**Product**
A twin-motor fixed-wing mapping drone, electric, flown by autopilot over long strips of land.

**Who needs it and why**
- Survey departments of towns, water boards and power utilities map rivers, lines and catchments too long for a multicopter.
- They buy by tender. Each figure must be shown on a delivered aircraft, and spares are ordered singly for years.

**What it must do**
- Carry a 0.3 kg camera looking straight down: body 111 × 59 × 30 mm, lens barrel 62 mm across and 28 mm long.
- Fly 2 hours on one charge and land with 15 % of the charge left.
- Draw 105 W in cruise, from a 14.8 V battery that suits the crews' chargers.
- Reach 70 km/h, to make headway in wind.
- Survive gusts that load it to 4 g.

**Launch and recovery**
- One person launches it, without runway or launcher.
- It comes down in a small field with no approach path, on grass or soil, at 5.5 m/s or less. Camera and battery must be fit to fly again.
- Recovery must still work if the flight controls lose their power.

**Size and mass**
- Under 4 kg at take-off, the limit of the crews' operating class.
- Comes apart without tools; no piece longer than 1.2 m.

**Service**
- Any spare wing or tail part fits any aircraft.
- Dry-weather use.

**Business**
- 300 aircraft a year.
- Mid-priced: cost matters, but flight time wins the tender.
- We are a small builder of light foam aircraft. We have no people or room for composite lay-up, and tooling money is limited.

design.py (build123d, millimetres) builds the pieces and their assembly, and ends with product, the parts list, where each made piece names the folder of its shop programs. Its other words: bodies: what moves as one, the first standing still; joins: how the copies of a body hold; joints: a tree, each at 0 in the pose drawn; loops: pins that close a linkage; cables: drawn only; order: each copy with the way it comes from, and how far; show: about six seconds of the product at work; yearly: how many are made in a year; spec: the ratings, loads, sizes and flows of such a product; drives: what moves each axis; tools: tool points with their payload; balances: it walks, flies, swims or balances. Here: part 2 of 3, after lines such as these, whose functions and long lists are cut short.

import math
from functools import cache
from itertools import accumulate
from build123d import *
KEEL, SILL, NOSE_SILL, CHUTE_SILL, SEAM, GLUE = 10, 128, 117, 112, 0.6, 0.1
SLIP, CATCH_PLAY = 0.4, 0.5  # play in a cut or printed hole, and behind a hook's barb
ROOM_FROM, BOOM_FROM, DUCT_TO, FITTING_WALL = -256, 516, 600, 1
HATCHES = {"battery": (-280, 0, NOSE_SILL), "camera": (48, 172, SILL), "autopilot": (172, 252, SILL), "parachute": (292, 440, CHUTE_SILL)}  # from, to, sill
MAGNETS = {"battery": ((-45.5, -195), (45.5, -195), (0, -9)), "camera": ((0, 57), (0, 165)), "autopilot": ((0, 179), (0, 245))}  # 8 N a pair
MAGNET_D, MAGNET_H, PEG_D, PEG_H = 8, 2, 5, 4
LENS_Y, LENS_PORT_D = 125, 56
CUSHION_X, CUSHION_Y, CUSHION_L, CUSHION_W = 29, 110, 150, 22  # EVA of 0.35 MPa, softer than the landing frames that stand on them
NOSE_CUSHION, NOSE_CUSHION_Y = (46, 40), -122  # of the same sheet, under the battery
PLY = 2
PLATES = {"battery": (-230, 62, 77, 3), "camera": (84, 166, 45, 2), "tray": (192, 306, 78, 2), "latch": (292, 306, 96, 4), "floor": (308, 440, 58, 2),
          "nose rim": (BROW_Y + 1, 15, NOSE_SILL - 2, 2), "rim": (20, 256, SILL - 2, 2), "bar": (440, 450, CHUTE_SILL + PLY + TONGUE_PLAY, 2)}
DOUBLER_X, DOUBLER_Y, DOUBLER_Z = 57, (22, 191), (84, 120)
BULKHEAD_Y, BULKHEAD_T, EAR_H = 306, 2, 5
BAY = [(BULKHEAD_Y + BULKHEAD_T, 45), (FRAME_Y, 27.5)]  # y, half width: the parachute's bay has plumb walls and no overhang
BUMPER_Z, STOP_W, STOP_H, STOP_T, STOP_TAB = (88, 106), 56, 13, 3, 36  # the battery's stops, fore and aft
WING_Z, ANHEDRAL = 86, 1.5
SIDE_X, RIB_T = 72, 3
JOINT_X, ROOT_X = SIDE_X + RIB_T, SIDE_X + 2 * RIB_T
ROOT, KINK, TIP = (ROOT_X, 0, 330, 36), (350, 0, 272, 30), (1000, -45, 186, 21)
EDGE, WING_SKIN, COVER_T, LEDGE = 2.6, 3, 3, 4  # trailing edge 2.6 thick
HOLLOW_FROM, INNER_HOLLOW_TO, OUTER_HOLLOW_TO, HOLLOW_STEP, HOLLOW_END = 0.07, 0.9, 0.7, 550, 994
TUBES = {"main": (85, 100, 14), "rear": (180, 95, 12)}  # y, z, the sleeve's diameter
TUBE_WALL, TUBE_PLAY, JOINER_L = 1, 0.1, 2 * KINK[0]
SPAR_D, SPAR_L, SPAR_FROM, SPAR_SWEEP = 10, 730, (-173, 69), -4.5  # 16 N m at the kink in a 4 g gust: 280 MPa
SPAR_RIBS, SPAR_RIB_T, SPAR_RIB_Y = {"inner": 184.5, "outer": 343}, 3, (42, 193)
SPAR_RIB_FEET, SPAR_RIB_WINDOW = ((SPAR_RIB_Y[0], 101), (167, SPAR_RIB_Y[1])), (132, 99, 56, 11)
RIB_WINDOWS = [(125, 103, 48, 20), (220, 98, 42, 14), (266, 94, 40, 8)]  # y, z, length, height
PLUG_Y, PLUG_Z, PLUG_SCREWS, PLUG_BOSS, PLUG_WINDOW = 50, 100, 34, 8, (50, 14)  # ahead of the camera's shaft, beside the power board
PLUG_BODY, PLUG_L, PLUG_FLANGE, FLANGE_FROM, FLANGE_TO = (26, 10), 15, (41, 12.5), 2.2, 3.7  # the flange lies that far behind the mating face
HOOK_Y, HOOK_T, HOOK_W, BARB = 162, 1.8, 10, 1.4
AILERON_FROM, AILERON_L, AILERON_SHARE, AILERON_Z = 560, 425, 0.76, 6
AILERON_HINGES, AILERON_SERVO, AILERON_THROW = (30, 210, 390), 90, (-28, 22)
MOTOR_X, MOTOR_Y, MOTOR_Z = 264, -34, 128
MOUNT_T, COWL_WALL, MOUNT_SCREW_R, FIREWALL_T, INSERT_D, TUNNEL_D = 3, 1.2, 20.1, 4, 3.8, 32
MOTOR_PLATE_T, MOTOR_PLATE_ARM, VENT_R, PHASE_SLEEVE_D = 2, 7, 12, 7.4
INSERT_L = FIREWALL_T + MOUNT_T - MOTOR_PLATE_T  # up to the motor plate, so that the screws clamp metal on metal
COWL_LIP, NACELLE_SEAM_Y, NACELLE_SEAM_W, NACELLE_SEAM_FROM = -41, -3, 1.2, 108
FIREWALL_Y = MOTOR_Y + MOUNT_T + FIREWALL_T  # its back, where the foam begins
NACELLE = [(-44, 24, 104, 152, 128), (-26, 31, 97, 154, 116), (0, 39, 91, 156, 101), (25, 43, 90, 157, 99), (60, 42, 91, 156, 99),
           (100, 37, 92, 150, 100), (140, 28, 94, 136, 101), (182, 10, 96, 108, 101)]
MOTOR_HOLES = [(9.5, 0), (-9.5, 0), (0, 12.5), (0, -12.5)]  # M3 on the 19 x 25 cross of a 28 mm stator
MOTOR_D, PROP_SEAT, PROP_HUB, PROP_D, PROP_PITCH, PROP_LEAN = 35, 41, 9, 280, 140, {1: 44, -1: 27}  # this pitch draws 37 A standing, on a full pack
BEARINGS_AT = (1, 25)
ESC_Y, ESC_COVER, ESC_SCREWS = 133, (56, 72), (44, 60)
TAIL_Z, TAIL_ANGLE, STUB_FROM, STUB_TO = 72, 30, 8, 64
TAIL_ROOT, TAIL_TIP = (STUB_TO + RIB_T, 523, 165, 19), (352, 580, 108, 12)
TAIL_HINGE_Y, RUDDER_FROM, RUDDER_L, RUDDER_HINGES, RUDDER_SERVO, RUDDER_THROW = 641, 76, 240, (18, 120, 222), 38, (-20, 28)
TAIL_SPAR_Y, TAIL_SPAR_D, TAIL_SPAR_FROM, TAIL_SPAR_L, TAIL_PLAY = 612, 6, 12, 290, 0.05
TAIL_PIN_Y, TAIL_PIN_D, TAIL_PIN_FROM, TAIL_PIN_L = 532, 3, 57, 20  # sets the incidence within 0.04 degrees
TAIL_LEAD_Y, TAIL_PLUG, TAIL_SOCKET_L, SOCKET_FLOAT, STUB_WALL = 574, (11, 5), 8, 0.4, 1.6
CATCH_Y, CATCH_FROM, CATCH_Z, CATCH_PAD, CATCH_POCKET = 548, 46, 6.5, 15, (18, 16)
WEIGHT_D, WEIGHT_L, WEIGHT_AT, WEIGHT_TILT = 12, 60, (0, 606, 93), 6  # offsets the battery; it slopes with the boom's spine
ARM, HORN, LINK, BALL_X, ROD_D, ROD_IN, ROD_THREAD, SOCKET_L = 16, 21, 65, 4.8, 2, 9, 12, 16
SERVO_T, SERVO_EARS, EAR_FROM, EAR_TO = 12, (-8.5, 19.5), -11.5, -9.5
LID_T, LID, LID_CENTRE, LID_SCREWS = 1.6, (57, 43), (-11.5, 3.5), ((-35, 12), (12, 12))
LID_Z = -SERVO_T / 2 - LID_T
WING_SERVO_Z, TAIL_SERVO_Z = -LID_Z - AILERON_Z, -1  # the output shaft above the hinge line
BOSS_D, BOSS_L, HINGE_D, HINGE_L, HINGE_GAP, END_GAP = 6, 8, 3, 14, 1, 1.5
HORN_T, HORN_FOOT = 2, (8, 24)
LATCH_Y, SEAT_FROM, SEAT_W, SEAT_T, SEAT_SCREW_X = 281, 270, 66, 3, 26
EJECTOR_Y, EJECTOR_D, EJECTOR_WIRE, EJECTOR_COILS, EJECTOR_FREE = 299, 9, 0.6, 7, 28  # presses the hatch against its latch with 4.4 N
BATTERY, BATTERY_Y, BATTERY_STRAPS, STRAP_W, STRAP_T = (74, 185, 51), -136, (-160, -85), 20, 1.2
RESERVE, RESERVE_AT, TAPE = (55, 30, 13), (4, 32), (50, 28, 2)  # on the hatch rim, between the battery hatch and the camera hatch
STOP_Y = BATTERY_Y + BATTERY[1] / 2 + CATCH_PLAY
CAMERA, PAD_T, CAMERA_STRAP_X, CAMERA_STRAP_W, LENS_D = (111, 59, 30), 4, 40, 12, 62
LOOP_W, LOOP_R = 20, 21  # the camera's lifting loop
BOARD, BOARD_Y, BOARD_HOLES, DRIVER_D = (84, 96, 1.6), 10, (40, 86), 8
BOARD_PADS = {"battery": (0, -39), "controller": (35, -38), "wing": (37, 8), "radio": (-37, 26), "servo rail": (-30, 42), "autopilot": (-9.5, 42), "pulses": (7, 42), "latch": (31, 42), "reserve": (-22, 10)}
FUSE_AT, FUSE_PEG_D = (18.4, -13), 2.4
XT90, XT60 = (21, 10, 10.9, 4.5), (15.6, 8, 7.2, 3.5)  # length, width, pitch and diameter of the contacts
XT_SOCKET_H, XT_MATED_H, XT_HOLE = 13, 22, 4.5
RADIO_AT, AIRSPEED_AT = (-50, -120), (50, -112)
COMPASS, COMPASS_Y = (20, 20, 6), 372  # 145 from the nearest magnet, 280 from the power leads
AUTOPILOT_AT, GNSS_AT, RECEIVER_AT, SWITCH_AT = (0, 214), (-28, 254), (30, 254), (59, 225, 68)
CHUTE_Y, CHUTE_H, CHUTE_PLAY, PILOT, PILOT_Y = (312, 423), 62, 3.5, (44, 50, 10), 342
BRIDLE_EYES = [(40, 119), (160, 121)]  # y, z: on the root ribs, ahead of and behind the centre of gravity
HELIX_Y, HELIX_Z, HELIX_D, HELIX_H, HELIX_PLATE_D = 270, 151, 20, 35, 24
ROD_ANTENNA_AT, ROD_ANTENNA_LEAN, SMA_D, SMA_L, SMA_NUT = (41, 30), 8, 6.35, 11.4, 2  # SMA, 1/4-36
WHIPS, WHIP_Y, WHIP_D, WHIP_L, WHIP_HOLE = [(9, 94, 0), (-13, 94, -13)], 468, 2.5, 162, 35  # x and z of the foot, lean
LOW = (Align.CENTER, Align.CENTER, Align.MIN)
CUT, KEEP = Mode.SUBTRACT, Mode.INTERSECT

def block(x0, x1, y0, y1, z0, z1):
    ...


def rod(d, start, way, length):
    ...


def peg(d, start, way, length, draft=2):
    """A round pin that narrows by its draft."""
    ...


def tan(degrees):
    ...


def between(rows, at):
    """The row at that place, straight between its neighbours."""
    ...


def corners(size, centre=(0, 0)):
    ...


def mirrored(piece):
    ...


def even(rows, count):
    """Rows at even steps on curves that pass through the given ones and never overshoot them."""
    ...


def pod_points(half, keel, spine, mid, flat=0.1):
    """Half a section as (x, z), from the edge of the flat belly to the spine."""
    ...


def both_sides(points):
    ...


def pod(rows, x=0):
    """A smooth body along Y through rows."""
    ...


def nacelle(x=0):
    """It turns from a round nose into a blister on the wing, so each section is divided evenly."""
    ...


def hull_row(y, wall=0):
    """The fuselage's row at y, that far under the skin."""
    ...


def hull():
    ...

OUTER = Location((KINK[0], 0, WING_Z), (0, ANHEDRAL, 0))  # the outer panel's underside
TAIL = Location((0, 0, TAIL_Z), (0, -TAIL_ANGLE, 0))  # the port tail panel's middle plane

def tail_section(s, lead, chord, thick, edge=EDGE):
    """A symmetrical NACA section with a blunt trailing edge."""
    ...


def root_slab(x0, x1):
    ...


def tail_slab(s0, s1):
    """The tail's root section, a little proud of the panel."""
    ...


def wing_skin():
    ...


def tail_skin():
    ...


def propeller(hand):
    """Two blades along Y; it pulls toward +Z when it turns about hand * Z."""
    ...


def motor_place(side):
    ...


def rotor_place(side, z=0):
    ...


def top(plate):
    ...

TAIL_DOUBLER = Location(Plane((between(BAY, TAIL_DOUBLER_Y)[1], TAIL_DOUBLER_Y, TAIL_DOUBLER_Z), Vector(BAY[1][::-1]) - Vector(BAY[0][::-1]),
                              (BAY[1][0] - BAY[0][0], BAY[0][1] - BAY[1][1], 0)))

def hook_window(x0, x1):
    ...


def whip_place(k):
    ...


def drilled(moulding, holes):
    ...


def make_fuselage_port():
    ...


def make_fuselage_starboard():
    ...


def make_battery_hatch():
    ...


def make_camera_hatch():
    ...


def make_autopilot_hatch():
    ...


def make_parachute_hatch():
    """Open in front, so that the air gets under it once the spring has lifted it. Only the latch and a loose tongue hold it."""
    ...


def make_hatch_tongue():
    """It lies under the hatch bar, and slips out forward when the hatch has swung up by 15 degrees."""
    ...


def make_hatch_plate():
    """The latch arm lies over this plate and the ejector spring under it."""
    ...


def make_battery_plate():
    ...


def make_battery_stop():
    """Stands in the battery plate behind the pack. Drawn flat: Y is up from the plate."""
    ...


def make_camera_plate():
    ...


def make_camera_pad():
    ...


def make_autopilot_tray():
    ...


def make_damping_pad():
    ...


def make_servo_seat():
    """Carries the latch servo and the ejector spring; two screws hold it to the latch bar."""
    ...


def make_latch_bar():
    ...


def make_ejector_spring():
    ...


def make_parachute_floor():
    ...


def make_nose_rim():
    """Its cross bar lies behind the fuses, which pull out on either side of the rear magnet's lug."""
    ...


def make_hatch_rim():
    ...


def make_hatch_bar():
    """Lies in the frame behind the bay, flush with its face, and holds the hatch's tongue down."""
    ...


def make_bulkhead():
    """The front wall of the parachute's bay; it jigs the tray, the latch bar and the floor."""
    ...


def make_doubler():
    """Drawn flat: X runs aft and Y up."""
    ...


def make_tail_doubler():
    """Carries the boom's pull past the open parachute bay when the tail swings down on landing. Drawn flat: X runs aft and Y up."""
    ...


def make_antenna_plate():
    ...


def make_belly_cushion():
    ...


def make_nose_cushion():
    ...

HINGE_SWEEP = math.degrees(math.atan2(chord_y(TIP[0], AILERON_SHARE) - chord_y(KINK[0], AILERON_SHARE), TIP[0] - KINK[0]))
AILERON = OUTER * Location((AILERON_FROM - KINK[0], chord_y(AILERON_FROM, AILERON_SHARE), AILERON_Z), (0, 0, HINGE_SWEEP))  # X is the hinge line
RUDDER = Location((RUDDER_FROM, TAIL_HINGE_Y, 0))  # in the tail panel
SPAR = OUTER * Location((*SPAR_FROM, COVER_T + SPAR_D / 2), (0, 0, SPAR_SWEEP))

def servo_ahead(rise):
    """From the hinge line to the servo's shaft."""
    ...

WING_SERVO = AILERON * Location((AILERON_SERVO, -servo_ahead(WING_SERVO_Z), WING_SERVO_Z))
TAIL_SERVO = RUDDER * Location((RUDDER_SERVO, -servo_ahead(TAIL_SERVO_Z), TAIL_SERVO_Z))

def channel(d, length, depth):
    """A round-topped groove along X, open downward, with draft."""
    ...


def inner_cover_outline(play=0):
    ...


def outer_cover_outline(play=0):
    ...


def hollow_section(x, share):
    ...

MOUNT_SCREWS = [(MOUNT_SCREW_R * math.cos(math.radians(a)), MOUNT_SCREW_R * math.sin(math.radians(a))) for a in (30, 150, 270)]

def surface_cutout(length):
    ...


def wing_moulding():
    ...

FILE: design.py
def hinge_holes(place, stations, way):
    """Drilled for the hinge points: place, way, diameter, depth."""
    frame = Plane(place)
    return [(tuple(frame.from_local_coords((x, 0, 0))), tuple(frame.y_dir * way), HINGE_D + GLUE, HINGE_L + 1) for x in stations]


def make_wing_port():
    return drilled(wing_moulding(), hinge_holes(AILERON, AILERON_HINGES, -1))


def make_wing_starboard():
    return mirrored(make_wing_port())


def spar_rib(name):
    """Ties the spar to both wing tubes by closed holes; its feet stand in the wing's cover. Drawn flat: X runs aft and Y up."""
    x, spar = SPAR_RIBS[name], Plane(SPAR)
    crossing = spar.origin + spar.x_dir * ((x + SPAR_RIB_T / 2 - spar.origin.X) / spar.x_dir.X)
    roof = hollow_section(x + SPAR_RIB_T, INNER_HOLLOW_TO).edges().filter_by(GeomType.BSPLINE)[0]
    crown = [(p.Y, p.Z - GLUE / 2) for p in (roof @ (k / 24) for k in range(24, -1, -1))]
    (front, gap_from), (gap_to, rear) = SPAR_RIB_FEET
    with BuildPart() as part:
        with BuildSketch():
            Polygon(*crown, (crown[-1][0], WING_Z), (crown[0][0], WING_Z), align=None)
            with Locations((front, WING_Z)):
                Rectangle(rear - front, ROOT[3], align=(Align.MIN, Align.MIN), mode=KEEP)
            with Locations((gap_from, WING_Z)):
                Rectangle(gap_to - gap_from, COVER_T, align=(Align.MIN, Align.MIN), mode=CUT)
            for y, z, d in (*TUBES.values(), (crossing.Y, crossing.Z, SPAR_D + 2 * GLUE)):
                with Locations((y, z)):
                    Circle(d / 2 + GLUE, mode=CUT)
            with Locations(SPAR_RIB_WINDOW[:2]):
                SlotOverall(*SPAR_RIB_WINDOW[2:], mode=CUT)  # leads
        extrude(amount=SPAR_RIB_T / 2, both=True)
    return part.part


def make_inner_spar_rib():
    return spar_rib("inner")


def make_outer_spar_rib():
    return spar_rib("outer")


def spar_rib_slots():
    """In the inner cover: centre and size."""
    return [((x + SPAR_RIB_T / 2, (y0 + y1) / 2), (SPAR_RIB_T + SLIP, y1 - y0 + SEAM)) for x in SPAR_RIBS.values() for y0, y1 in SPAR_RIB_FEET]


def make_inner_wing_cover():
    with BuildPart() as part:
        with BuildSketch():
            add(inner_cover_outline())
            with Locations((MOTOR_X, ESC_Y)):
                RectangleRounded(ESC_COVER[0] + SEAM, ESC_COVER[1] + SEAM, 4, mode=CUT)
            for centre, size in spar_rib_slots():
                with Locations(centre):
                    Rectangle(*size, mode=CUT)
        extrude(amount=COVER_T / 2, both=True)
    return part.part


def make_outer_wing_cover():
    lid = (OUTER.inverse() * WING_SERVO * Pos(*LID_CENTRE)).position
    with BuildPart() as part:
        with BuildSketch():
            add(outer_cover_outline())
            with Locations((lid.X, lid.Y)):
                RectangleRounded(LID[0] + SEAM, LID[1] + SEAM, 4, rotation=HINGE_SWEEP, mode=CUT)
        extrude(amount=COVER_T / 2, both=True)
    return part.part


def surface_moulding(skin, length, servo, throw):
    """A control surface along X from its hinge line, bevelled for its throw, with the horn's slot."""
    down, up = (20 * tan(abs(angle) + 2) for angle in throw)
    with BuildPart() as part:
        with BuildSketch(Plane.YZ):
            Polygon((0.5, 1.5), (0.5, -1.5), (down, -20), (120, -20), (120, 20), (up, 20), align=None)
        extrude(amount=length)
        add(skin, mode=KEEP)
        with Locations((servo + HORN_T / 2, sum(HORN_FOOT) / 2, 0)):
            Box(HORN_T + 2 * GLUE, HORN_FOOT[1] - HORN_FOOT[0] + 2 * GLUE, 40, mode=CUT)
    return part.part


def aileron_moulding():
    return surface_moulding(AILERON.inverse() * wing_skin(), AILERON_L, AILERON_SERVO, AILERON_THROW)


def make_aileron_port():
    return drilled(aileron_moulding(), hinge_holes(Location(), AILERON_HINGES, 1))


def make_aileron_starboard():
    return mirrored(make_aileron_port())


def root_rib(way):
    """A rib that lies that way from the joint. Its connector is screwed to two lugs from the joint's side."""
    face = Plane((JOINT_X, PLUG_Y, PLUG_Z), (0, 1, 0), (way, 0, 0))
    with BuildPart() as part:
        add(root_slab(*sorted((JOINT_X, JOINT_X + way * RIB_T))))
        with BuildSketch(face):
            with GridLocations(PLUG_SCREWS + 4, 0, 2, 1):
                Rectangle(11, 8)
        extrude(amount=FLANGE_TO + PLUG_BOSS)
        with BuildSketch(face):
            RectangleRounded(PLUG_FLANGE[0] + SEAM, PLUG_FLANGE[1] + SEAM, 2)
        extrude(amount=FLANGE_TO, mode=CUT)
        with BuildSketch(Plane.YZ.offset(JOINT_X)):
            for y, z, d in TUBES.values():
                with Locations((y, z)):
                    Circle(d / 2 + GLUE)  # drilled to size, so that sleeve and wing tube line up
            with Locations((PLUG_Y, PLUG_Z)), GridLocations(PLUG_SCREWS, 0, 2, 1):
                Circle(1)
            for y, z, length, height in RIB_WINDOWS:
                with Locations((y, z)):
                    SlotOverall(length, height)
        extrude(amount=12, both=True, mode=CUT)
    return part.part


def hook(reach):
    """A snap hook that stands out toward -X, its barb on the +Y side. It only stops the wing sliding off the tubes; a finger frees it through the camera hatch."""
    with BuildPart() as part:
        with BuildSketch():
            Polygon((1, 1), (0, 1), (-1, 0), (-reach, 0), (-reach, BARB + 0.1), (-reach - 2, BARB + 0.1), (-reach - 8, -0.8), (-reach - 8, -HOOK_T),
                    (-1, -HOOK_T), (0, -HOOK_T - 1), (1, -HOOK_T - 1), align=None)
        extrude(amount=HOOK_W / 2, both=True)
    return part.part


def make_fuselage_rib_port():
    with BuildPart() as part:
        add(root_rib(-1))
        add([rod(14, (SIDE_X, *eye), (1, 0, 0), RIB_T) for eye in BRIDLE_EYES])
        add([hook_window(SIDE_X, JOINT_X), *(rod(4, (SIDE_X, *eye), (1, 0, 0), RIB_T) for eye in BRIDLE_EYES)], mode=CUT)
    return part.part


def make_fuselage_rib_starboard():
    return mirrored(make_fuselage_rib_port())


def make_wing_rib_port():
    with BuildPart() as part:
        add(root_rib(1))
        add(Location((JOINT_X, HOOK_Y, PLUG_Z), (180, 0, 0)) * hook(JOINT_X - DOUBLER_X + CATCH_PLAY))
    return part.part


def make_wing_rib_starboard():
    return mirrored(make_wing_rib_port())


def nacelle_row(y, wall):
    _, half, keel, spine, mid = between(even(NACELLE, 200), y)
    return y, half - wall, keel + wall, spine - wall, mid


def firewall_outline(play=0):
    """About the motor's axis; it lies inside the skirt of the motor mount."""
    points = pod_points(*nacelle_row(MOTOR_Y + MOUNT_T, COWL_WALL + SLIP - play)[1:])
    return Face(Wire.make_polygon(both_sides([(x, z - MOTOR_Z) for x, z in points])))


def make_firewall():
    with BuildPart() as part:
        with BuildSketch():
            add(firewall_outline())
            Circle(TUNNEL_D / 2, mode=CUT)
            with Locations(MOUNT_SCREWS):
                Circle(INSERT_D / 2, mode=CUT)
        extrude(amount=FIREWALL_T)
    return part.part


def make_motor_mount():
    """The nacelle's nose. Its floor is trapped between firewall and motor plate; the inserts pass through it and take the screws' load."""
    floor = Plane((0, MOTOR_Y + MOTOR_PLATE_T, MOTOR_Z), (1, 0, 0), (0, -1, 0))
    front = NACELLE[0][0]
    with BuildPart() as part:
        add(nacelle())
        add(block(-50, 50, COWL_LIP, FIREWALL_Y - SLIP, MOTOR_Z - 50, MOTOR_Z + 50), mode=KEEP)
        add(pod([nacelle_row(y, COWL_WALL) for y in (front, (front + floor.origin.Y) / 2, floor.origin.Y)]), mode=CUT)
        with BuildSketch(floor.offset(MOTOR_PLATE_T - MOUNT_T)):
            add(firewall_outline(SLIP))
        extrude(amount=-FIREWALL_T, mode=CUT)
        with BuildSketch(floor):
            Circle(TUNNEL_D / 2)
            with Locations(MOUNT_SCREWS):
                Circle((INSERT_D + SLIP) / 2)
        extrude(amount=-MOUNT_T, mode=CUT)
    return part.part


def make_motor_plate():
    """Carries the motor and spreads its heat. It comes off by three screws, reached from the front beside the bell."""
    with BuildPart() as part:
        with BuildSketch():
            Circle(MOTOR_D / 2)
            with PolarLocations(MOUNT_SCREW_R / 2, 3, 30):
                SlotCenterToCenter(MOUNT_SCREW_R, MOTOR_PLATE_ARM)
            Circle(4.5, mode=CUT)
            with Locations(MOTOR_HOLES):
                Circle(1.7, mode=CUT)
            with Locations(MOUNT_SCREWS):
                Circle(1.35, mode=CUT)
            with PolarLocations(VENT_R, 4, 45):
                Circle((PHASE_SLEEVE_D + GLUE) / 2, mode=CUT)  # cooling air, and the three phases in their sleeve
        extrude(amount=MOTOR_PLATE_T)
    return part.part


def make_controller_cover():
    with BuildPart() as part:
        with BuildSketch():
            RectangleRounded(*ESC_COVER, 4)
            with Locations(corners(ESC_SCREWS)):
                Circle(1.2, mode=CUT)
            with GridLocations(39, 8, 2, 6):
                SlotOverall(11, 4, mode=CUT)  # cooling air leaves here
        extrude(amount=LID_T)
    return part.part


def make_screw_boss():
    with BuildPart() as part:
        with BuildSketch():
            Circle(BOSS_D / 2)
            with PolarLocations(BOSS_D / 2 + 0.2, 4, 45):
                Circle(0.7, mode=CUT)  # flutes key the glue
        extrude(amount=BOSS_L, taper=0.5)
        Cone(0.85, 0.75, BOSS_L, align=LOW, mode=CUT)
    return part.part


def make_servo_mount_port():
    """A flush lid with two lugs for the servo's ears; the origin is on the servo's shaft."""
    with BuildPart() as part:
        with BuildSketch(Plane.XY.offset(LID_Z)):
            with Locations(LID_CENTRE):
                RectangleRounded(*LID, 4)
            with Locations((1, 0)):
                RectangleRounded(3.6, 22, 1, mode=CUT)
            with Locations(*LID_SCREWS):
                Circle(1.2, mode=CUT)
        extrude(amount=LID_T)
        with Locations([(EAR_FROM, y, -SERVO_T / 2) for y in SERVO_EARS]):
            Box(7, 4.6, 9, align=(Align.MAX, Align.CENTER, Align.MIN))
        add([rod(1.6, (EAR_FROM, y, 0), (-1, 0, 0), 7) for y in SERVO_EARS], mode=CUT)
    return part.part


def make_servo_mount_starboard():
    return mirrored(make_servo_mount_port())


def make_horn():
    """Drawn flat: the origin is on the hinge line, X runs aft and Y up."""
    front, rear = HORN_FOOT
    with BuildPart() as part:
        with BuildSketch() as sketch:
            Polygon((front, 4.5), (front, -8), (-3.5, -HORN + 1.5), (-3.5, -HORN - 3.5), (3, -HORN - 3.5), (rear, -7), (rear, 3.5), align=None)
            fillet(sketch.vertices().filter_by(lambda v: v.Y < -HORN / 2), 2.4)
            with Locations((0, -HORN)):
                Circle(1.05, mode=CUT)
        extrude(amount=HORN_T / 2, both=True)
    return part.part


# ======== Tail ========
def tail_grooves():
    """For the spar, the servo's plug, and the finger that presses the catch."""
    with BuildPart() as part:
        add(Pos(TAIL_SPAR_FROM, TAIL_SPAR_Y) * channel(TAIL_SPAR_D + GLUE, TAIL_SPAR_L + 0.5, 12))
        add(Pos(0, TAIL_LEAD_Y, TAIL_SERVO_Z) * channel(9.4, RUDDER_FROM + RUDDER_SERVO - 24, 12))
        with BuildSketch():
            with Locations((TAIL_ROOT[0], CATCH_Y)):
                RectangleRounded(2 * CATCH_POCKET[0], CATCH_POCKET[1], 3)
        extrude(amount=-12, taper=-1.5)
    return part.part


@cache
def tail_moulding():
    with BuildPart() as pocket:
        with BuildSketch(Plane.XY.offset(-SERVO_T / 2)):
            with Locations(LID_CENTRE):
                RectangleRounded(LID[0] + SEAM, LID[1] + SEAM, 4)
        extrude(amount=-8, taper=-1.5)
        add([block(-28.5, 4, -7, 17.5, LID_Z, SERVO_T / 2 + 0.3), block(-19.5, -7, -11.5, 22.5, LID_Z, SERVO_T / 2 + 0.3), block(-1, 4, -11, 11, LID_Z, 0)])
        add([rod(BOSS_D + GLUE, (x, y, LID_Z), (0, 0, 1), LID_T + BOSS_L) for x, y in LID_SCREWS])
    with BuildPart() as part:
        add(tail_skin())
        add([RUDDER * surface_cutout(RUDDER_L), TAIL_SERVO * pocket.part], mode=CUT)
        add(tail_grooves(), mode=CUT)
    return part.part


def tail_holes():
    return [*hinge_holes(RUDDER, RUDDER_HINGES, -1), ((TAIL_ROOT[0], TAIL_PIN_Y, 0), (1, 0, 0), TAIL_PIN_D + GLUE, TAIL_PIN_FROM + TAIL_PIN_L + 1 - TAIL_ROOT[0])]


def make_tail_panel_port():
    return drilled(tail_moulding(), tail_holes())


def make_tail_panel_starboard():
    return mirrored(make_tail_panel_port())


def ruddervator_moulding():
    throw = max(RUDDER_THROW)
    return surface_moulding(RUDDER.inverse() * tail_skin(), RUDDER_L, RUDDER_SERVO, (throw, throw))


def make_ruddervator():
    return drilled(ruddervator_moulding(), hinge_holes(Location(), RUDDER_HINGES, 1))


def make_spar_strip():
    """Closes the tail spar's groove."""
    with BuildPart() as part:
        Box(TAIL_SPAR_FROM + TAIL_SPAR_L - TAIL_ROOT[0], TAIL_SPAR_D + GLUE, COVER_T, align=(Align.MIN, Align.CENTER, Align.MIN))
    return part.part


TAIL_BORES = [(TAIL_SPAR_Y, TAIL_SPAR_D), (TAIL_PIN_Y, TAIL_PIN_D + TAIL_PLAY)]  # y, diameter: drilled in a jig in the fitting; a like jig holds spar and pin while they are glued


def make_tail_rib():
    with BuildPart() as part:
        add(tail_slab(STUB_TO, STUB_TO + RIB_T))
        with BuildSketch(Plane.YZ.offset(STUB_TO)):
            for y, d in TAIL_BORES:
                with Locations((y, 0)):
                    Circle(d / 2)
            with Locations((CATCH_Y, 0)):
                Rectangle(HOOK_W + 1, 2 * CATCH_Z)
            with Locations((TAIL_LEAD_Y, 0)):
                Rectangle(TAIL_PLUG[0] + SLIP, TAIL_PLUG[1] + SLIP)
            with Locations((TAIL_SPAR_Y - 18, 0)):
                SlotOverall(22, 12)
            with Locations((TAIL_SPAR_Y + 19, 0)):
                SlotOverall(22, 7)
        extrude(amount=RIB_T, mode=CUT)
    return part.part


def tail_catch():
    """A tongue that passes through the tail rib and draws it home by a sloped barb. A finger presses its pad up from under the panel."""
    barb, under = TAIL_ROOT[0], GLUE - CATCH_Z
    with BuildPart() as part:
        with BuildSketch(Plane.XZ.offset(-CATCH_Y)):
            Polygon((CATCH_FROM - 1, under), (barb, under), (barb + BARB * tan(10), -CATCH_Z - BARB), (barb + CATCH_PAD - 4, -CATCH_Z - BARB), (barb + CATCH_PAD, under + 0.6),
                    (barb + CATCH_PAD, under + HOOK_T), (CATCH_FROM + 1, under + HOOK_T), (CATCH_FROM - 1, under + HOOK_T + 2), align=None)
        extrude(amount=HOOK_W / 2, both=True)
    return part.part


def make_tail_fitting_port():
    """A hollow stub with close bores for the spar and the incidence pin, a window in which the socket floats, and the catch."""
    _, lead, chord, thick = TAIL_ROOT
    with BuildPart() as room:
        extrude(Face(tail_section(STUB_FROM - 1, lead + 0.6, chord - 5, thick + 2 - 2 * FITTING_WALL, 0.8)), STUB_TO - STUB_WALL - STUB_FROM + 1, dir=(1, 0, 0))
        add([rod(TAIL_SPAR_D + 3, (0, TAIL_SPAR_Y, 0), (1, 0, 0), STUB_TO), block(0, STUB_TO, TAIL_SPAR_Y - 0.8, TAIL_SPAR_Y + 0.8, -thick, thick)], mode=CUT)
        add(rod(TAIL_PIN_D + 4, (TAIL_PIN_FROM, TAIL_PIN_Y, 0), (1, 0, 0), TAIL_PIN_L), mode=CUT)
        add(block(CATCH_FROM - 3, CATCH_FROM, CATCH_Y - HOOK_W / 2 - 1, CATCH_Y + HOOK_W / 2 + 1, -thick, thick), mode=CUT)
        with Locations([(STUB_TO - TAIL_SOCKET_L, TAIL_LEAD_Y + side * (TAIL_PLUG[0] / 2 - 0.5), 0) for side in (-1, 1)]):
            Box(2, 3, 2 * thick, align=(Align.MAX, Align.CENTER, Align.CENTER), mode=CUT)  # posts behind the socket
    with BuildPart() as part:
        add(tail_slab(STUB_FROM, STUB_TO))
        add(room.part, mode=CUT)
        for y, d in TAIL_BORES:
            add([rod(d, (0, y, 0), (1, 0, 0), STUB_TO), peg(d + 1.2, (STUB_TO, y, 0), (-1, 0, 0), 1, 45)], mode=CUT)
        add(block(STUB_TO - 3, STUB_TO, CATCH_Y - HOOK_W / 2 - 0.6, CATCH_Y + HOOK_W / 2 + 0.6, -CATCH_Z - 0.6, 0), mode=CUT)
        with Locations((STUB_TO, TAIL_LEAD_Y, 0)):
            Box(6, *(size + 2 * SOCKET_FLOAT for size in TAIL_PLUG), mode=CUT)
        add(tail_catch())
    return part.part


def make_tail_fitting_starboard():
    return mirrored(make_tail_fitting_port())


def tail_valley(gap=0):
    """All of the boom above the middle planes of the two tail panels."""
    vee = both_sides([(0, TAIL_Z), (60, TAIL_Z + 60 * tan(TAIL_ANGLE)), (60, 200)])
    return Solid.extrude(Face(Wire.make_polygon([(x, BOOM_FROM + gap, z) for x, z in vee])), (0, 200, 0))


def tail_seats(start=STUB_FROM):
    """The beds of both fittings, and the duct for the servo leads."""
    seat = tail_slab(start, STUB_TO + 20)
    return [TAIL * seat, Location((0, 0, TAIL_Z), (0, TAIL_ANGLE - 180, 0)) * seat, block(-8, 8, BOOM_FROM - 12, DUCT_TO, TAIL_Z - 10, TAIL_Z + 28)]

WEIGHT = Pos(*WEIGHT_AT) * Rot(0, 0, 90) * Rot(0, WEIGHT_TILT, 0)  # X runs aft and a little down


def make_tail_cap():
    """Closes the boom over the two fittings, and holds the tail weight in a groove."""
    with BuildPart() as part:
        add(hull())
        add(tail_valley(GLUE), mode=KEEP)
        for seat in tail_seats(-STUB_FROM):
            add(seat, mode=CUT)
        add(WEIGHT * channel(WEIGHT_D + GLUE, WEIGHT_L + 0.5, 12), mode=CUT)
    return part.part


def make_pushrod():
    with BuildPart() as part:
        Cylinder(ROD_D / 2, LINK - 2 * ROD_IN, align=LOW)
    return part.part


def make_power_board():
    with BuildPart() as part:
        with BuildSketch():
            Rectangle(*BOARD[:2])
            with Locations(corners(BOARD_HOLES)):
                Circle(1.1, mode=CUT)
            with Locations(BOARD_PADS["battery"]), GridLocations(XT90[2], 0, 2, 1):
                Circle(XT_HOLE / 2, mode=CUT)
            with Locations(both_sides([BOARD_PADS["controller"]])), GridLocations(0, XT60[2], 1, 2):
                Circle(XT_HOLE / 2, mode=CUT)
            with Locations(both_sides([FUSE_AT])):
                Circle(FUSE_PEG_D / 2, mode=CUT)
        extrude(amount=BOARD[2])
    return part.part


# ======== Bought parts ========
def turned(*steps, bore=0):
    """A round part along Z from (diameter, from, to) steps."""
    with BuildPart() as part:
        add([rod(d, (0, 0, z0), (0, 0, 1), z1 - z0) for d, z0, z1 in steps])
        if bore:
            Cylinder(bore / 2, 2000, mode=CUT)
    return part.part


def cased(length, width, height, radius=2):
    with BuildPart() as part:
        with BuildSketch():
            RectangleRounded(length, width, radius)
        extrude(amount=height)
        chamfer(part.edges().group_by(Axis.Z)[-1], radius / 3)
    return part.part


def screw(d, length, head, height, pointed=False):
    with BuildPart() as part:
        tip, taper = (0.2, 0.8 * d) if pointed else (0.38 * d, 0.12 * d)
        with BuildSketch(Plane.XZ):
            Polygon((0, -length), (tip, -length), (d / 2, taper - length), (d / 2, 0), (head / 2, 0), (head / 2, height / 2), (head / 3, height), (0, height), align=None)
        revolve()
        with Locations((0, 0, height)):
            Box(head / 2, d / 5, height, mode=CUT)
            Box(d / 5, head / 2, height, mode=CUT)
    return part.part


def cap_screw(d, length, head, key):
    with BuildPart() as part:
        add(turned((d, -length, 0), (head, 0, d)))
        with BuildSketch(Plane.XY.offset(d)):
            RegularPolygon(key / 2, 6, major_radius=False)
        extrude(amount=-d / 2, mode=CUT)
    return part.part


def nut(d, flats, height):
    with BuildPart() as part:
        with BuildSketch():
            RegularPolygon(flats / 2, 6, major_radius=False)
            Circle(d / 2, mode=CUT)
        extrude(amount=height)
    return part.part


def lock_nut(d, flats, height, collar):
    with BuildPart() as part:
        add(nut(d, flats, height))
        Cylinder(0.47 * flats, height + collar, align=LOW)
        fillet(part.edges().group_by(Axis.Z)[-1], 0.08 * flats)
        Cylinder(d / 2, height + collar, align=LOW, mode=CUT)
    return part.part


def dowel(d, length):
    with BuildPart() as part:
        Cylinder(d / 2, length, align=LOW)
        chamfer(part.edges().filter_by(GeomType.CIRCLE), 0.3)
    return part.part


def carbon_tube(d, length, play=0):
    with BuildPart() as part:
        Cylinder((d - play) / 2, length, align=LOW)
        Hole(d / 2 - TUBE_WALL)
        chamfer(part.edges().filter_by(GeomType.CIRCLE), 0.3)
    return part.part


def make_motor_stator():
    """Base, bearing tube and the twelve wound teeth of the 28 x 14 stator."""
    with BuildPart() as part:
        add(turned((MOTOR_D, 0, 6), (12, 6, 29), (17, 11, 25)))
        with Locations((0, 0, 18)), PolarLocations(11, 12):
            Box(5.6, 2, 14)
            Box(3.6, 4, 19)
        add(turned((9, 0, BEARINGS_AT[0] + 4), (7.6, 4, 26), (9, BEARINGS_AT[1], 30)), mode=CUT)
        with Locations(MOTOR_HOLES):
            Cylinder(1.5, 6, align=LOW, mode=CUT)
        with PolarLocations(VENT_R, 4, 45):
            Cylinder(3.5, 6, align=LOW, mode=CUT)
    return part.part


def make_motor_bell():
    """Can, fourteen magnets, shaft and the M5 propeller adapter."""
    with BuildPart() as part:
        with BuildSketch(Plane.XZ):
            r = MOTOR_D / 2
            Polygon((0, -1), (2, -1), (2, 0.4), (2.8, 0.4), (2.8, 1), (2, 1), (2, 29), (2.8, 29), (2.8, 31), (r - 1.3, 31), (r - 1.3, 7), (r, 7), (r, 32.5), (r - 1.5, 34),
                    (6, 36), (6, PROP_SEAT - 2), (8, PROP_SEAT - 2), (8, PROP_SEAT), (2.5, PROP_SEAT), (2.5, PROP_SEAT + PROP_HUB + 9), (0, PROP_SEAT + PROP_HUB + 9), align=None)
        revolve()
        with Locations((0, 0, 18)), PolarLocations(15.5, 14):
            Box(2.2, 5, 14)
        with Locations((0, 0, 30)), PolarLocations(11.3, 6):
            Cylinder(4.4, 7, align=LOW, mode=CUT)
    return part.part


def make_servo_case():
    """9 g servo: the shaft lies along X, and the arm's inner face at the origin."""
    with BuildPart() as part:
        add([block(-27.5, -5, -6, 17, -SERVO_T / 2, SERVO_T / 2), block(EAR_FROM, EAR_TO, -10.7, 21.7, -SERVO_T / 2, SERVO_T / 2)])
        add([rod(11.4, (-5, 0, 0), (1, 0, 0), 4), rod(5.5, (-5, 6.5, 0), (1, 0, 0), 4)])
        add([rod(4.9, (-7, 0, 0), (1, 0, 0), 7), *(rod(2.2, (EAR_FROM, y, 0), (1, 0, 0), 2) for y in SERVO_EARS)], mode=CUT)
    return part.part


def make_servo_arm():
    with BuildPart() as part:
        with BuildSketch(Plane.YZ):
            Polygon((3.2, 0), (-3.2, 0), (-2.4, -ARM), (2.4, -ARM), align=None)
            with Locations((0, -ARM)):
                Circle(2.6)
                Circle(1.05, mode=CUT)
        extrude(amount=2)
        add([rod(7, (-0.9, 0, 0), (1, 0, 0), 2.9), rod(4.8, (-6.9, 0, 0), (1, 0, 0), 7), rod(3.6, (2, 0, 0), (1, 0, 0), 1)])
    return part.part


def make_hinge_fork():
    with BuildPart() as part:
        add(rod(HINGE_D, (0, 1, 0), (0, -1, 0), HINGE_L + 1))
        add(block(-0.6, 0.6, -1.6, 2, -2, 2), mode=CUT)
        add([block(-2, 2, -0.8, 2, z, z + 1) for z in (0.95, -1.95)], mode=CUT)
        add(rod(0.8, (-0.7, 0, 0), (1, 0, 0), 1.4))
    return part.part


def make_hinge_tongue():
    with BuildPart() as part:
        add([rod(HINGE_D, (0, 1.6, 0), (0, 1, 0), HINGE_L - 1.6), block(-0.55, 0.55, 0, 2, -0.9, 0.9), rod(2.2, (-0.55, 0, 0), (1, 0, 0), 1.1)])
        add(rod(0.88, (-1, 0, 0), (1, 0, 0), 2), mode=CUT)
    return part.part


def make_link_ball():
    """The ball on its collar, along Z."""
    with BuildPart() as part:
        Sphere(2.4)
        add(turned((3.2, 2 - BALL_X, 2.2)))
        Hole(1.03)
    return part.part


def make_link_socket():
    """The eye is on Z, and the shank runs along X."""
    with BuildPart() as part:
        Cylinder(3.5, 2.8)
        add([block(2, 6, -1.6, 1.6, -1.3, 1.3), rod(4.2, (5, 0, 0), (1, 0, 0), SOCKET_L - 5)])
        Sphere(2.44, mode=CUT)
        add(rod(ROD_D, (ROD_IN - 2, 0, 0), (1, 0, 0), 10), mode=CUT)
    return part.part


def strap(span, height, width):
    """A closed band in XZ round a load and its plate."""
    with BuildPart() as part:
        with BuildSketch(Plane.XZ):
            with Locations((0, height / 2)):
                RectangleRounded(span + 2 * STRAP_T, height + 2 * STRAP_T, STRAP_T)
                Rectangle(span, height, mode=CUT)
        extrude(amount=width / 2, both=True)
    return part.part


def make_camera():
    with BuildPart() as part:
        add(cased(*CAMERA, 6))
        add(turned((LENS_D, -22, 0), (52, -28, -22)))
        add(turned((40, -28, -25)), mode=CUT)
        with Locations((0, 0, CAMERA[2])):
            Box(62, 44, 1, mode=CUT)
    return part.part


def make_autopilot():
    with BuildPart() as part:
        add(cased(50, 38, 15, 3))
        with Locations((0, 13, 15)):
            Box(36, 8.5, 12, mode=CUT)  # servo rail, three pins at 2.54
        with Locations((0, -6.5, 15)), GridLocations(11, 11, 4, 2):
            Box(9, 4.5, 8, mode=CUT)  # JST GH sockets
    return part.part


def root_connector(plug):
    """Two power and five signal contacts; it mates on X = 0 and its back looks toward +X."""
    contacts = [(3.5, -9, 0), (3.5, 9, 0), (1, -2.8, 1.4), (1, 0, 1.4), (1, 2.8, 1.4), (1, -1.4, -1.4), (1, 1.4, -1.4)]
    with BuildPart() as part:
        with BuildSketch(Plane.YZ):
            RectangleRounded(*PLUG_BODY, 2)
        extrude(amount=PLUG_L)
        with BuildSketch(Plane.YZ.offset(FLANGE_FROM)):
            RectangleRounded(*PLUG_FLANGE, 2)
            with GridLocations(PLUG_SCREWS, 0, 2, 1):
                Circle(1.4, mode=CUT)
        extrude(amount=FLANGE_TO - FLANGE_FROM)
        if plug:
            add([rod(d, (0, y, z), (-1, 0, 0), 6) for d, y, z in contacts])
        else:
            add([rod(d + 0.05, (0, y, z), (1, 0, 0), 7) for d, y, z in contacts], mode=CUT)
    return part.part


def three_pins(d, start, length):
    """Along X, at 2.54 pitch."""
    return [rod(d, (start, k * 2.54, 0), (1, 0, 0), length) for k in (-1, 0, 1)]


def make_tail_socket():
    """It mates on X = 0 as the tail panel goes home. Two latches keep it in its window, where it floats, so that its contacts carry no flight load."""
    side = TAIL_PLUG[0] / 2
    with BuildPart() as part:
        with BuildSketch():
            Polygon((0, 0), (0, side), (-STUB_WALL - GLUE, side), (-STUB_WALL - GLUE, side + SOCKET_FLOAT + 0.6), (-5, side), (-TAIL_SOCKET_L, side), (-TAIL_SOCKET_L, 0), align=None)
            with Locations((0, side - 1)):
                Rectangle(2 * (TAIL_SOCKET_L - 1), 0.8, mode=CUT)
            mirror(about=Plane.XZ)
        extrude(amount=TAIL_PLUG[1] / 2, both=True)
        add([*three_pins(1.05, -6, 6), *(peg(2.3, (0, k * 2.54, 0), (-1, 0, 0), 1, 35) for k in (-1, 0, 1))], mode=CUT)
    return part.part


def make_tail_plug():
    """The servo plugs onto the pins at its back."""
    with BuildPart() as part:
        Box(RIB_T, *TAIL_PLUG, align=(Align.MIN, Align.CENTER, Align.CENTER))
        add(three_pins(1, -5, RIB_T + 10))
    return part.part


def make_servo_socket():
    with BuildPart() as part:
        add(block(-8, 10, -5.2, 5.2, -2.1, 2.1))
        add(block(0, 10, -4.1, 4.1, -1.4, 1.4), mode=CUT)
        add(three_pins(1, 0, 5))
    return part.part


def make_servo_plug():
    with BuildPart() as part:
        add(block(0, 13, -4, 4, -1.3, 1.3))
        add(three_pins(1, 0, 6), mode=CUT)
    return part.part


def xt_connector(length, width, pitch, contact, plug):
    """An XT60 or XT90 pair, keyed by two cut corners. The socket stands on the board at Z = 0, its pins soldered through it."""
    with BuildSketch() as nose:
        Rectangle(length - 2.4, width - 2.4)
        chamfer(nose.vertices().group_by(Axis.X)[0], width / 5)
    with BuildPart() as part:
        add(block(-length / 2, length / 2, -width / 2, width / 2, *((XT_SOCKET_H, XT_MATED_H) if plug else (0, XT_SOCKET_H))))
        extrude(Pos(0, 0, XT_SOCKET_H) * nose.sketch, -8 if plug else -8.5, mode=Mode.ADD if plug else CUT)
        add([rod(contact, (x, 0, 4), (0, 0, 1), 8) for x in (-pitch / 2, pitch / 2)], mode=CUT if plug else Mode.ADD)
        if not plug:
            add([rod(XT_HOLE - 0.2, (x, 0, 0), (0, 0, -1), 3) for x in (-pitch / 2, pitch / 2)])
    return part.part


def make_helix_antenna():
    with BuildPart() as part:
        Cylinder(HELIX_D / 2, HELIX_H, align=LOW)
        fillet(part.edges().group_by(Axis.Z)[-1], 2)
        Cylinder(SMA_D / 2, 8, align=LOW, mode=CUT)
    return part.part


def make_rod_antenna():
    with BuildPart() as part:
        Cylinder(4, 38, align=LOW)
        fillet(part.edges().group_by(Axis.Z)[-1], 1.5)
        add(Location((0, 0, 34), (0, ROD_ANTENNA_LEAN, 0)) * peg(6, (0, 0, 0), (0, 0, 1), 54, 0.8))
        Cylinder(SMA_D / 2, 8, align=LOW, mode=CUT)
    return part.part


def make_parachute():
    """Packed in its bag, which tapers like the bay."""
    with BuildPart() as part:
        with BuildSketch():
            Polygon(*both_sides([(between(BAY, y)[1] - CHUTE_PLAY, y) for y in CHUTE_Y]), align=None)
        extrude(amount=CHUTE_H)
        fillet(part.edges(), 8)
    return part.part


def make_pilot_chute():
    """Folded loosely on top of the bag, above the sill."""
    with BuildPart() as part:
        Box(*PILOT, align=LOW)
        fillet(part.edges(), 4)
    return part.part


def make_camera_loop():
    """An arch of webbing on two feet, for a finger to lift the camera by."""
    with BuildPart() as part:
        with BuildSketch(Plane.YZ):
            Circle(LOOP_R + STRAP_T)
            Rectangle(CAMERA[1] - 4, 2 * STRAP_T)
            Circle(LOOP_R, mode=CUT)
            Rectangle(CAMERA[1], CAMERA[1], align=(Align.CENTER, Align.MIN), mode=KEEP)
        extrude(amount=LOOP_W / 2, both=True)
    return part.part


# ======== Places ========
def across(place, flip="x"):
    """The starboard place of a piece that is mirrored, or symmetric, across its own axis flip."""
    frame = Plane(place)
    image = lambda v, axis="": Vector(-v.X, v.Y, v.Z) * (-1 if axis == flip else 1)
    return Location(Plane(image(frame.origin), image(frame.x_dir, "x"), image(frame.z_dir, "z")))


def paired(*places, flip="x"):
    """Odd copies are port, even ones starboard."""
    return [p for place in places for p in (place, across(place, flip))]


def linked(offset, flip="x", frames=(WING_SERVO, TAIL * TAIL_SERVO)):
    """One for each aileron, then one for each ruddervator."""
    return paired(*(frame * offset for frame in frames), flip=flip)


def servo_angle(surface_angle, rise):
    """The arm's angle at that deflection of its surface."""
    a = math.radians(surface_angle)
    aft, down = servo_ahead(rise) + HORN * math.sin(a), rise + HORN * math.cos(a)
    reach = math.hypot(aft, down)
    return math.degrees(math.atan2(aft, down) - math.acos((ARM ** 2 + reach ** 2 - LINK ** 2) / (2 * ARM * reach)))


ALONG_X, AGAINST_X, DOWN = Rot(0, 90, 0), Rot(0, -90, 0), Rot(180, 0, 0)
UPRIGHT = Location(Plane.YZ)
SURFACES = (AILERON, TAIL * RUDDER)
HORNS = (AILERON * Pos(AILERON_SERVO + HORN_T / 2), TAIL * RUDDER * Pos(RUDDER_SERVO + HORN_T / 2))
RODS = tuple(servo * Location((BALL_X, 0, -ARM), (-math.degrees(math.asin((HORN - ARM + rise) / LINK)), 0, 0))
             for servo, rise in ((WING_SERVO, WING_SERVO_Z), (TAIL * TAIL_SERVO, TAIL_SERVO_Z)))
ENDS = (*RODS, *(frame * Location((0, LINK, 0), (180, 0, 0)) for frame in RODS))
HINGES = [frame * Pos(x) for frame, stations in zip(SURFACES, (AILERON_HINGES, RUDDER_HINGES)) for x in stations]
LATCH = Location(Plane((0, LATCH_Y, top("latch") + SEAT_T - EAR_FROM), (0, 0, 1), (0, -1, 0)))
COVER_SCREWS = [*(Pos(x, y, WING_Z) * DOWN for x, y in corners(ESC_SCREWS, (MOTOR_X, ESC_Y))),
                *(servo * Pos(x, y, LID_Z) * DOWN for servo in (WING_SERVO, TAIL * TAIL_SERVO) for x, y in LID_SCREWS)]
BOARD_Z = PLATES["battery"][2] + BOSS_L
BOARD_FIXINGS = [Pos(x, y, BOARD_Z) for x, y in corners(BOARD_HOLES, (0, BOARD_Y))]
SEAT_FIXINGS = paired(Pos(SEAT_SCREW_X, EJECTOR_Y, top("latch")))
MOUNT_FIXINGS = [motor_place(side) * Pos(x, y) for x, y in MOUNT_SCREWS for side in (1, -1)]
TAIL_JOINT = TAIL * Pos(STUB_TO, TAIL_LEAD_Y)
SERVO_JOINT = WING_SERVO * Location(Plane((-26, -15, 5.2 - SERVO_T / 2), (-1, 0, 0), (0, 1, 0)))  # on edge on the aileron servo's lid
CAMERA_Z = top("camera") + PAD_T
JACKS = [Pos(0, HELIX_Y, HELIX_Z), Pos(*ROD_ANTENNA_AT, SILL - PLY)]
MAGNET_AT = [(x, y, HATCHES[name][2]) for name in MAGNETS for x, y in MAGNETS[name]]
BOARD_TOP = Pos(0, BOARD_Y, BOARD_Z + BOARD[2])
INLET = BOARD_TOP * Pos(*BOARD_PADS["battery"])
OUTLETS = [BOARD_TOP * Location((x, y, 0), (0, 0, 90)) for x, y in both_sides([BOARD_PADS["controller"]])]
CHUTE_TOP = top("floor") + CHUTE_H
PLUG = Pos(JOINT_X, PLUG_Y, PLUG_Z)
SOCKET = PLUG * Rot(0, 0, 180)
(MAIN_Y, _, MAIN_D), (REAR_Y, _, REAR_D) = TUBES.values()
WING_TUBE_L = JOINER_L / 2 - JOINT_X


def keel_place(y):
    """Tangent to the keel; Z points into the fuselage."""
    fore, aft = (Vector(0, y + k, hull_row(y + k)[2]) for k in (-1, 1))
    return Location(Plane((fore + aft) / 2, (1, 0, 0), Vector(1, 0, 0).cross(aft - fore)))


def tube_place(x, name):
    return Pos(x, *TUBES[name][:2]) * ALONG_X


def copies(piece, places):
    return [place * piece for place in places]


if __name__ == "__main__":
    tapping_screw = screw(2, 8, 3.8, 1.66, pointed=True)
    assembly = Compound(children=[
        Location() * make_fuselage_port(),  # Fuselage port-1
        Location() * make_fuselage_starboard(),  # Fuselage starboard-1
        Location() * make_battery_hatch(),  # Battery hatch-1
        Location() * make_camera_hatch(),  # Camera hatch-1
        Location() * make_autopilot_hatch(),  # Autopilot hatch-1
        Location() * make_parachute_hatch(),  # Parachute hatch-1
        Pos(0, 0, CHUTE_SILL) * make_hatch_plate(),  # Hatch plate-1
        Pos(0, 0, CHUTE_SILL) * make_hatch_tongue(),  # Hatch tongue-1
        Pos(0, 0, PLATES["battery"][2]) * make_battery_plate(),  # Battery plate-1
        Location((0, STOP_Y + STOP_T, top("battery")), (90, 0, 0)) * make_battery_stop(),  # Battery stop-1
        Pos(0, 0, PLATES["camera"][2]) * make_camera_plate(),  # Camera plate-1
        Pos(0, 0, PLATES["tray"][2]) * make_autopilot_tray(),  # Autopilot tray-1
        Pos(0, 0, PLATES["latch"][2]) * make_latch_bar(),  # Latch bar-1
        Pos(0, 0, top("latch")) * make_servo_seat(),  # Servo seat-1
        Pos(0, EJECTOR_Y, top("latch")) * make_ejector_spring(),  # Ejector spring-1
        *copies(tapping_screw, [place * Pos(0, 0, SEAT_T) for place in SEAT_FIXINGS]),  # Seat screw
        Pos(0, 0, PLATES["floor"][2]) * make_parachute_floor(),  # Parachute floor-1
        Pos(0, 0, PLATES["nose rim"][2]) * make_nose_rim(),  # Nose rim-1
        Pos(0, 0, PLATES["rim"][2]) * make_hatch_rim(),  # Hatch rim-1
        Pos(0, 0, PLATES["bar"][2]) * make_hatch_bar(),  # Hatch bar-1
        Location(Plane.XZ.offset(-BULKHEAD_Y - BULKHEAD_T)) * make_bulkhead(),  # Bulkhead-1
        *copies(make_doubler(), [Pos(x) * UPRIGHT for x in (DOUBLER_X, -DOUBLER_X - PLY)]),  # Doubler
        *copies(make_tail_doubler(), paired(TAIL_DOUBLER, flip="y")),  # Tail doubler
        JACKS[0] * make_antenna_plate(),  # Antenna plate-1
        *copies(make_belly_cushion(), paired(Pos(CUSHION_X, CUSHION_Y, KEEL / 2), flip="z")),  # Belly cushion
        keel_place(NOSE_CUSHION_Y) * make_nose_cushion(),  # Nose cushion-1
        *copies(turned((MAGNET_D, 0, MAGNET_H)), [Pos(at) * turn for turn in (Rot(), DOWN) for at in MAGNET_AT]),  # Magnet
        Location() * make_fuselage_rib_port(),  # Fuselage rib port-1
        Location() * make_fuselage_rib_starboard(),  # Fuselage rib starboard-1
        tube_place(-JOINT_X, "main") * carbon_tube(MAIN_D, 2 * JOINT_X),  # Main sleeve-1
        tube_place(-JOINT_X, "rear") * carbon_tube(REAR_D, 2 * JOINT_X),  # Rear sleeve-1
        tube_place(-JOINER_L / 2, "main") * carbon_tube(MAIN_D - 2 * TUBE_WALL, JOINER_L, TUBE_PLAY),  # Main joiner-1
        tube_place(-JOINER_L / 2, "rear") * carbon_tube(REAR_D - 2 * TUBE_WALL, JOINER_L, TUBE_PLAY),  # Rear joiner-1
        *copies(root_connector(plug=False), paired(SOCKET, flip="y")),  # Root socket
        *copies(root_connector(plug=True), paired(PLUG, flip="y")),  # Root plug
        *copies(screw(2.5, 8, 4.75, 2, pointed=True), paired(*(half * Pos(FLANGE_FROM, side * PLUG_SCREWS / 2) * AGAINST_X for half in (SOCKET, PLUG) for side in (-1, 1)))),  # Connector screw
        Location() * make_wing_port(),  # Wing port-1
        Location() * make_wing_starboard(),  # Wing starboard-1
        Location() * make_wing_rib_port(),  # Wing rib port-1
        Location() * make_wing_rib_starboard(),  # Wing rib starboard-1
        *copies(make_inner_wing_cover(), paired(Pos(0, 0, WING_Z + COVER_T / 2), flip="z")),  # Inner wing cover
        *copies(make_outer_wing_cover(), paired(OUTER * Pos(0, 0, COVER_T / 2), flip="z")),  # Outer wing cover
        *copies(carbon_tube(MAIN_D, WING_TUBE_L), paired(tube_place(JOINT_X, "main"))),  # Main wing tube
        *copies(carbon_tube(REAR_D, WING_TUBE_L), paired(tube_place(JOINT_X, "rear"))),  # Rear wing tube
        *copies(carbon_tube(SPAR_D, SPAR_L), paired(SPAR * ALONG_X)),  # Wing spar
        *copies(make_inner_spar_rib(), paired(Pos(SPAR_RIBS["inner"] + SPAR_RIB_T / 2) * UPRIGHT, flip="z")),  # Inner spar rib
        *copies(make_outer_spar_rib(), paired(Pos(SPAR_RIBS["outer"] + SPAR_RIB_T / 2) * UPRIGHT, flip="z")),  # Outer spar rib
        AILERON * make_aileron_port(),  # Aileron port-1
        across(AILERON) * make_aileron_starboard(),  # Aileron starboard-1
        *copies(make_firewall(), [motor_place(side) * Pos(0, 0, MOTOR_Y - FIREWALL_Y) for side in (1, -1)]),  # Firewall
        *copies(turned((6, -0.8, 0), (INSERT_D, 0, INSERT_L), bore=2.5), [place * Pos(0, 0, MOTOR_Y - FIREWALL_Y) for place in MOUNT_FIXINGS]),  # Firewall insert
        *copies(make_motor_mount(), paired(Pos(MOTOR_X))),  # Motor mount
        *copies(make_motor_plate(), [motor_place(side) * Pos(0, 0, -MOTOR_PLATE_T) for side in (1, -1)]),  # Motor plate
        *copies(turned((PHASE_SLEEVE_D, -8, 0), bore=6.6), paired(motor_place(1) * Rot(0, 0, -45) * Pos(VENT_R))),  # Phase sleeve
        *copies(cap_screw(2.5, 8, 4.5, 2), MOUNT_FIXINGS),  # Mount screw
        *copies(make_motor_stator(), [motor_place(side) for side in (1, -1)]),  # Motor stator
        *copies(make_motor_bell(), [rotor_place(side) for side in (1, -1)]),  # Motor bell
        *copies(turned((9, 0, 4), bore=5.7), [motor_place(side) * Pos(0, 0, z) for z in BEARINGS_AT for side in (1, -1)]),  # Motor bearing outer
        *copies(turned((5.6, 0, 4), bore=4), [motor_place(side) * Pos(0, 0, z) for z in BEARINGS_AT for side in (1, -1)]),  # Motor bearing inner
        *copies(screw(3, 6, 5.6, 2.4), [motor_place(side) * Pos(x, y, -MOTOR_PLATE_T) * DOWN for x, y in MOTOR_HOLES for side in (1, -1)]),  # Motor screw
        rotor_place(1, PROP_SEAT) * propeller(1),  # Propeller port-1
        rotor_place(-1, PROP_SEAT) * propeller(-1),  # Propeller starboard-1
        *copies(turned((10, 0, 1), bore=5.3), [rotor_place(side, PROP_SEAT + PROP_HUB) for side in (1, -1)]),  # Propeller washer
        *copies(lock_nut(5, 8, 4.7, 1.5), [rotor_place(side, PROP_SEAT + PROP_HUB + 1) for side in (1, -1)]),  # Propeller nut
        *copies(make_controller_cover(), paired(Pos(MOTOR_X, ESC_Y, WING_Z))),  # Controller cover
        *copies(cased(26, 52, 10, 3), paired(Pos(MOTOR_X, ESC_Y - 6, WING_Z + LID_T))),  # Speed controller
        *copies(make_screw_boss(), [*paired(*(place * Pos(0, 0, -LID_T) * DOWN for place in COVER_SCREWS)), *(place * DOWN for place in BOARD_FIXINGS + SEAT_FIXINGS)]),  # Screw boss
        *copies(tapping_screw, paired(*COVER_SCREWS)),  # Cover screw
        Location() * make_tail_cap(),  # Tail cap-1
        WEIGHT * ALONG_X * dowel(WEIGHT_D, WEIGHT_L),  # Tail weight-1
        TAIL * make_tail_fitting_port(),  # Tail fitting port-1
        across(TAIL) * make_tail_fitting_starboard(),  # Tail fitting starboard-1
        TAIL * make_tail_panel_port(),  # Tail panel port-1
        across(TAIL) * make_tail_panel_starboard(),  # Tail panel starboard-1
        *copies(make_tail_rib(), paired(TAIL, flip="z")),  # Tail rib
        *copies(make_tail_socket(), paired(TAIL_JOINT, flip="y")),  # Tail socket
        *copies(make_tail_plug(), paired(TAIL_JOINT, flip="y")),  # Tail plug
        *copies(make_servo_socket(), paired(SERVO_JOINT, flip="y")),  # Servo socket
        *copies(make_servo_plug(), paired(SERVO_JOINT, TAIL_JOINT * Pos(RIB_T), flip="y")),  # Servo plug
        *copies(make_ruddervator(), paired(TAIL * RUDDER, flip="z")),  # Ruddervator
        *copies(carbon_tube(TAIL_SPAR_D, TAIL_SPAR_L, TAIL_PLAY), paired(TAIL * Pos(TAIL_SPAR_FROM, TAIL_SPAR_Y) * ALONG_X)),  # Tail spar
        *copies(dowel(TAIL_PIN_D, TAIL_PIN_L), paired(TAIL * Pos(TAIL_PIN_FROM, TAIL_PIN_Y) * ALONG_X)),  # Tail pin
        *copies(make_spar_strip(), paired(TAIL * Pos(TAIL_ROOT[0], TAIL_SPAR_Y, -TAIL_SPAR_D / 2 - COVER_T), flip="y")),  # Spar strip
        *copies(make_servo_mount_port(), linked(Pos())[0::2]),  # Servo mount port
        *copies(make_servo_mount_starboard(), linked(Pos())[1::2]),  # Servo mount starboard
        *copies(make_servo_case(), [*linked(Pos(), "z"), LATCH * DOWN]),  # Servo case
        *copies(make_servo_arm(), [*linked(Pos(), "y"), LATCH]),  # Servo arm
        *copies(tapping_screw, [place for y in SERVO_EARS for place in linked(Pos(EAR_TO, y) * ALONG_X)]),  # Servo screw
        *copies(make_horn(), linked(UPRIGHT, "z", HORNS)),  # Horn
        *copies(make_hinge_fork(), paired(*HINGES)),  # Hinge fork
        *copies(make_hinge_tongue(), paired(*HINGES)),  # Hinge tongue
        *copies(make_pushrod(), linked(Location((0, ROD_IN, 0), (-90, 0, 0)), "x", RODS)),  # Pushrod
        *copies(nut(ROD_D, 4, 1.6), linked(Location((0, SOCKET_L, 0), (-90, 0, 0)), "x", ENDS)),  # Rod nut
        *copies(make_link_socket(), linked(UPRIGHT, "z", ENDS)),  # Link socket
        *copies(make_link_ball(), linked(ALONG_X, "x", ENDS)),  # Link ball
        *copies(screw(2, 10, 4, 1.6), [*linked(Pos(2.2) * ALONG_X, "x", ENDS), *(Pos(x, LATCH_Y, top("latch") + SEAT_T + EAR_TO - EAR_FROM) for x in SERVO_EARS)]),  # Link screw
        *copies(lock_nut(2, 4, 1.6, 0.6), [*linked(Pos(-BALL_X) * AGAINST_X, "x", ENDS), *(Pos(x, LATCH_Y, top("latch")) * DOWN for x in SERVO_EARS)]),  # Link nut
        Pos(0, BATTERY_Y, top("battery")) * cased(*BATTERY, 5),  # Battery-1
        *copies(strap(BATTERY[0], BATTERY[2] + PLATES["battery"][3], STRAP_W), [Pos(0, y, PLATES["battery"][2]) for y in BATTERY_STRAPS]),  # Battery strap
        Pos(*RESERVE_AT, SILL) * cased(*TAPE, 1),  # Reserve tape-1
        Pos(*RESERVE_AT, SILL + TAPE[2]) * cased(*RESERVE, 3),  # Reserve battery-1
        INLET * xt_connector(*XT90, plug=False),  # Battery socket-1
        INLET * xt_connector(*XT90, plug=True),  # Battery plug-1
        *copies(xt_connector(*XT60, plug=False), OUTLETS),  # Controller socket
        *copies(xt_connector(*XT60, plug=True), OUTLETS),  # Controller plug
        Pos(0, BOARD_Y, BOARD_Z) * make_power_board(),  # Power board-1
        *copies(tapping_screw, [place * Pos(0, 0, BOARD[2]) for place in BOARD_FIXINGS]),  # Board screw
        Pos(*RADIO_AT, top("battery")) * cased(11, 50, 28),  # Data radio-1
        Pos(*AIRSPEED_AT, top("battery")) * cased(15, 24, 12),  # Airspeed sensor-1
        Pos(0, LENS_Y, top("camera")) * make_camera_pad(),  # Camera pad-1
        Pos(0, LENS_Y, CAMERA_Z) * make_camera(),  # Camera-1
        Pos(0, LENS_Y, CAMERA_Z + CAMERA[2]) * make_camera_loop(),  # Camera loop-1
        *copies(strap(CAMERA[1], CAMERA_Z + CAMERA[2] - PLATES["camera"][2], CAMERA_STRAP_W), paired(Location((CAMERA_STRAP_X, LENS_Y, PLATES["camera"][2]), (0, 0, 90)))),  # Camera strap
        Pos(*AUTOPILOT_AT, top("tray")) * make_damping_pad(),  # Damping pad-1

        Pos(*AUTOPILOT_AT, top("tray") + PAD_T) * make_autopilot(),  # Autopilot-1
        Pos(*GNSS_AT, top("tray")) * cased(38, 28, 10),  # Satellite receiver-1
        Pos(*RECEIVER_AT, top("tray")) * cased(36, 22, 10),  # Control receiver-1
        Pos(SWITCH_AT) * ALONG_X * turned((7, -16, 0), (11, 0, 2), (6, 2, 5)),  # Safety switch-1
        Pos(0, COMPASS_Y, PLATES["floor"][2]) * DOWN * cased(*COMPASS),  # Compass-1
        Pos(0, 0, top("floor")) * make_parachute(),  # Parachute-1
        Pos(0, PILOT_Y, CHUTE_TOP) * make_pilot_chute(),  # Pilot chute-1
        *copies(turned((3.5, -10, -2), (9, -2, 0), (SMA_D, 0, SMA_L)), JACKS),  # Antenna jack
        *copies(nut(SMA_D, 8, SMA_NUT), [place * Pos(0, 0, PLY) for place in JACKS]),  # Jack nut
        JACKS[0] * Pos(0, 0, PLY + SMA_NUT) * make_helix_antenna(),  # Helix antenna-1
        JACKS[1] * Pos(0, 0, PLY + SMA_NUT) * make_rod_antenna(),  # Rod antenna-1
        *copies(turned((WHIP_D, 0, WHIP_L)), [whip_place(k) for k in (0, 1)]),  # Whip antenna
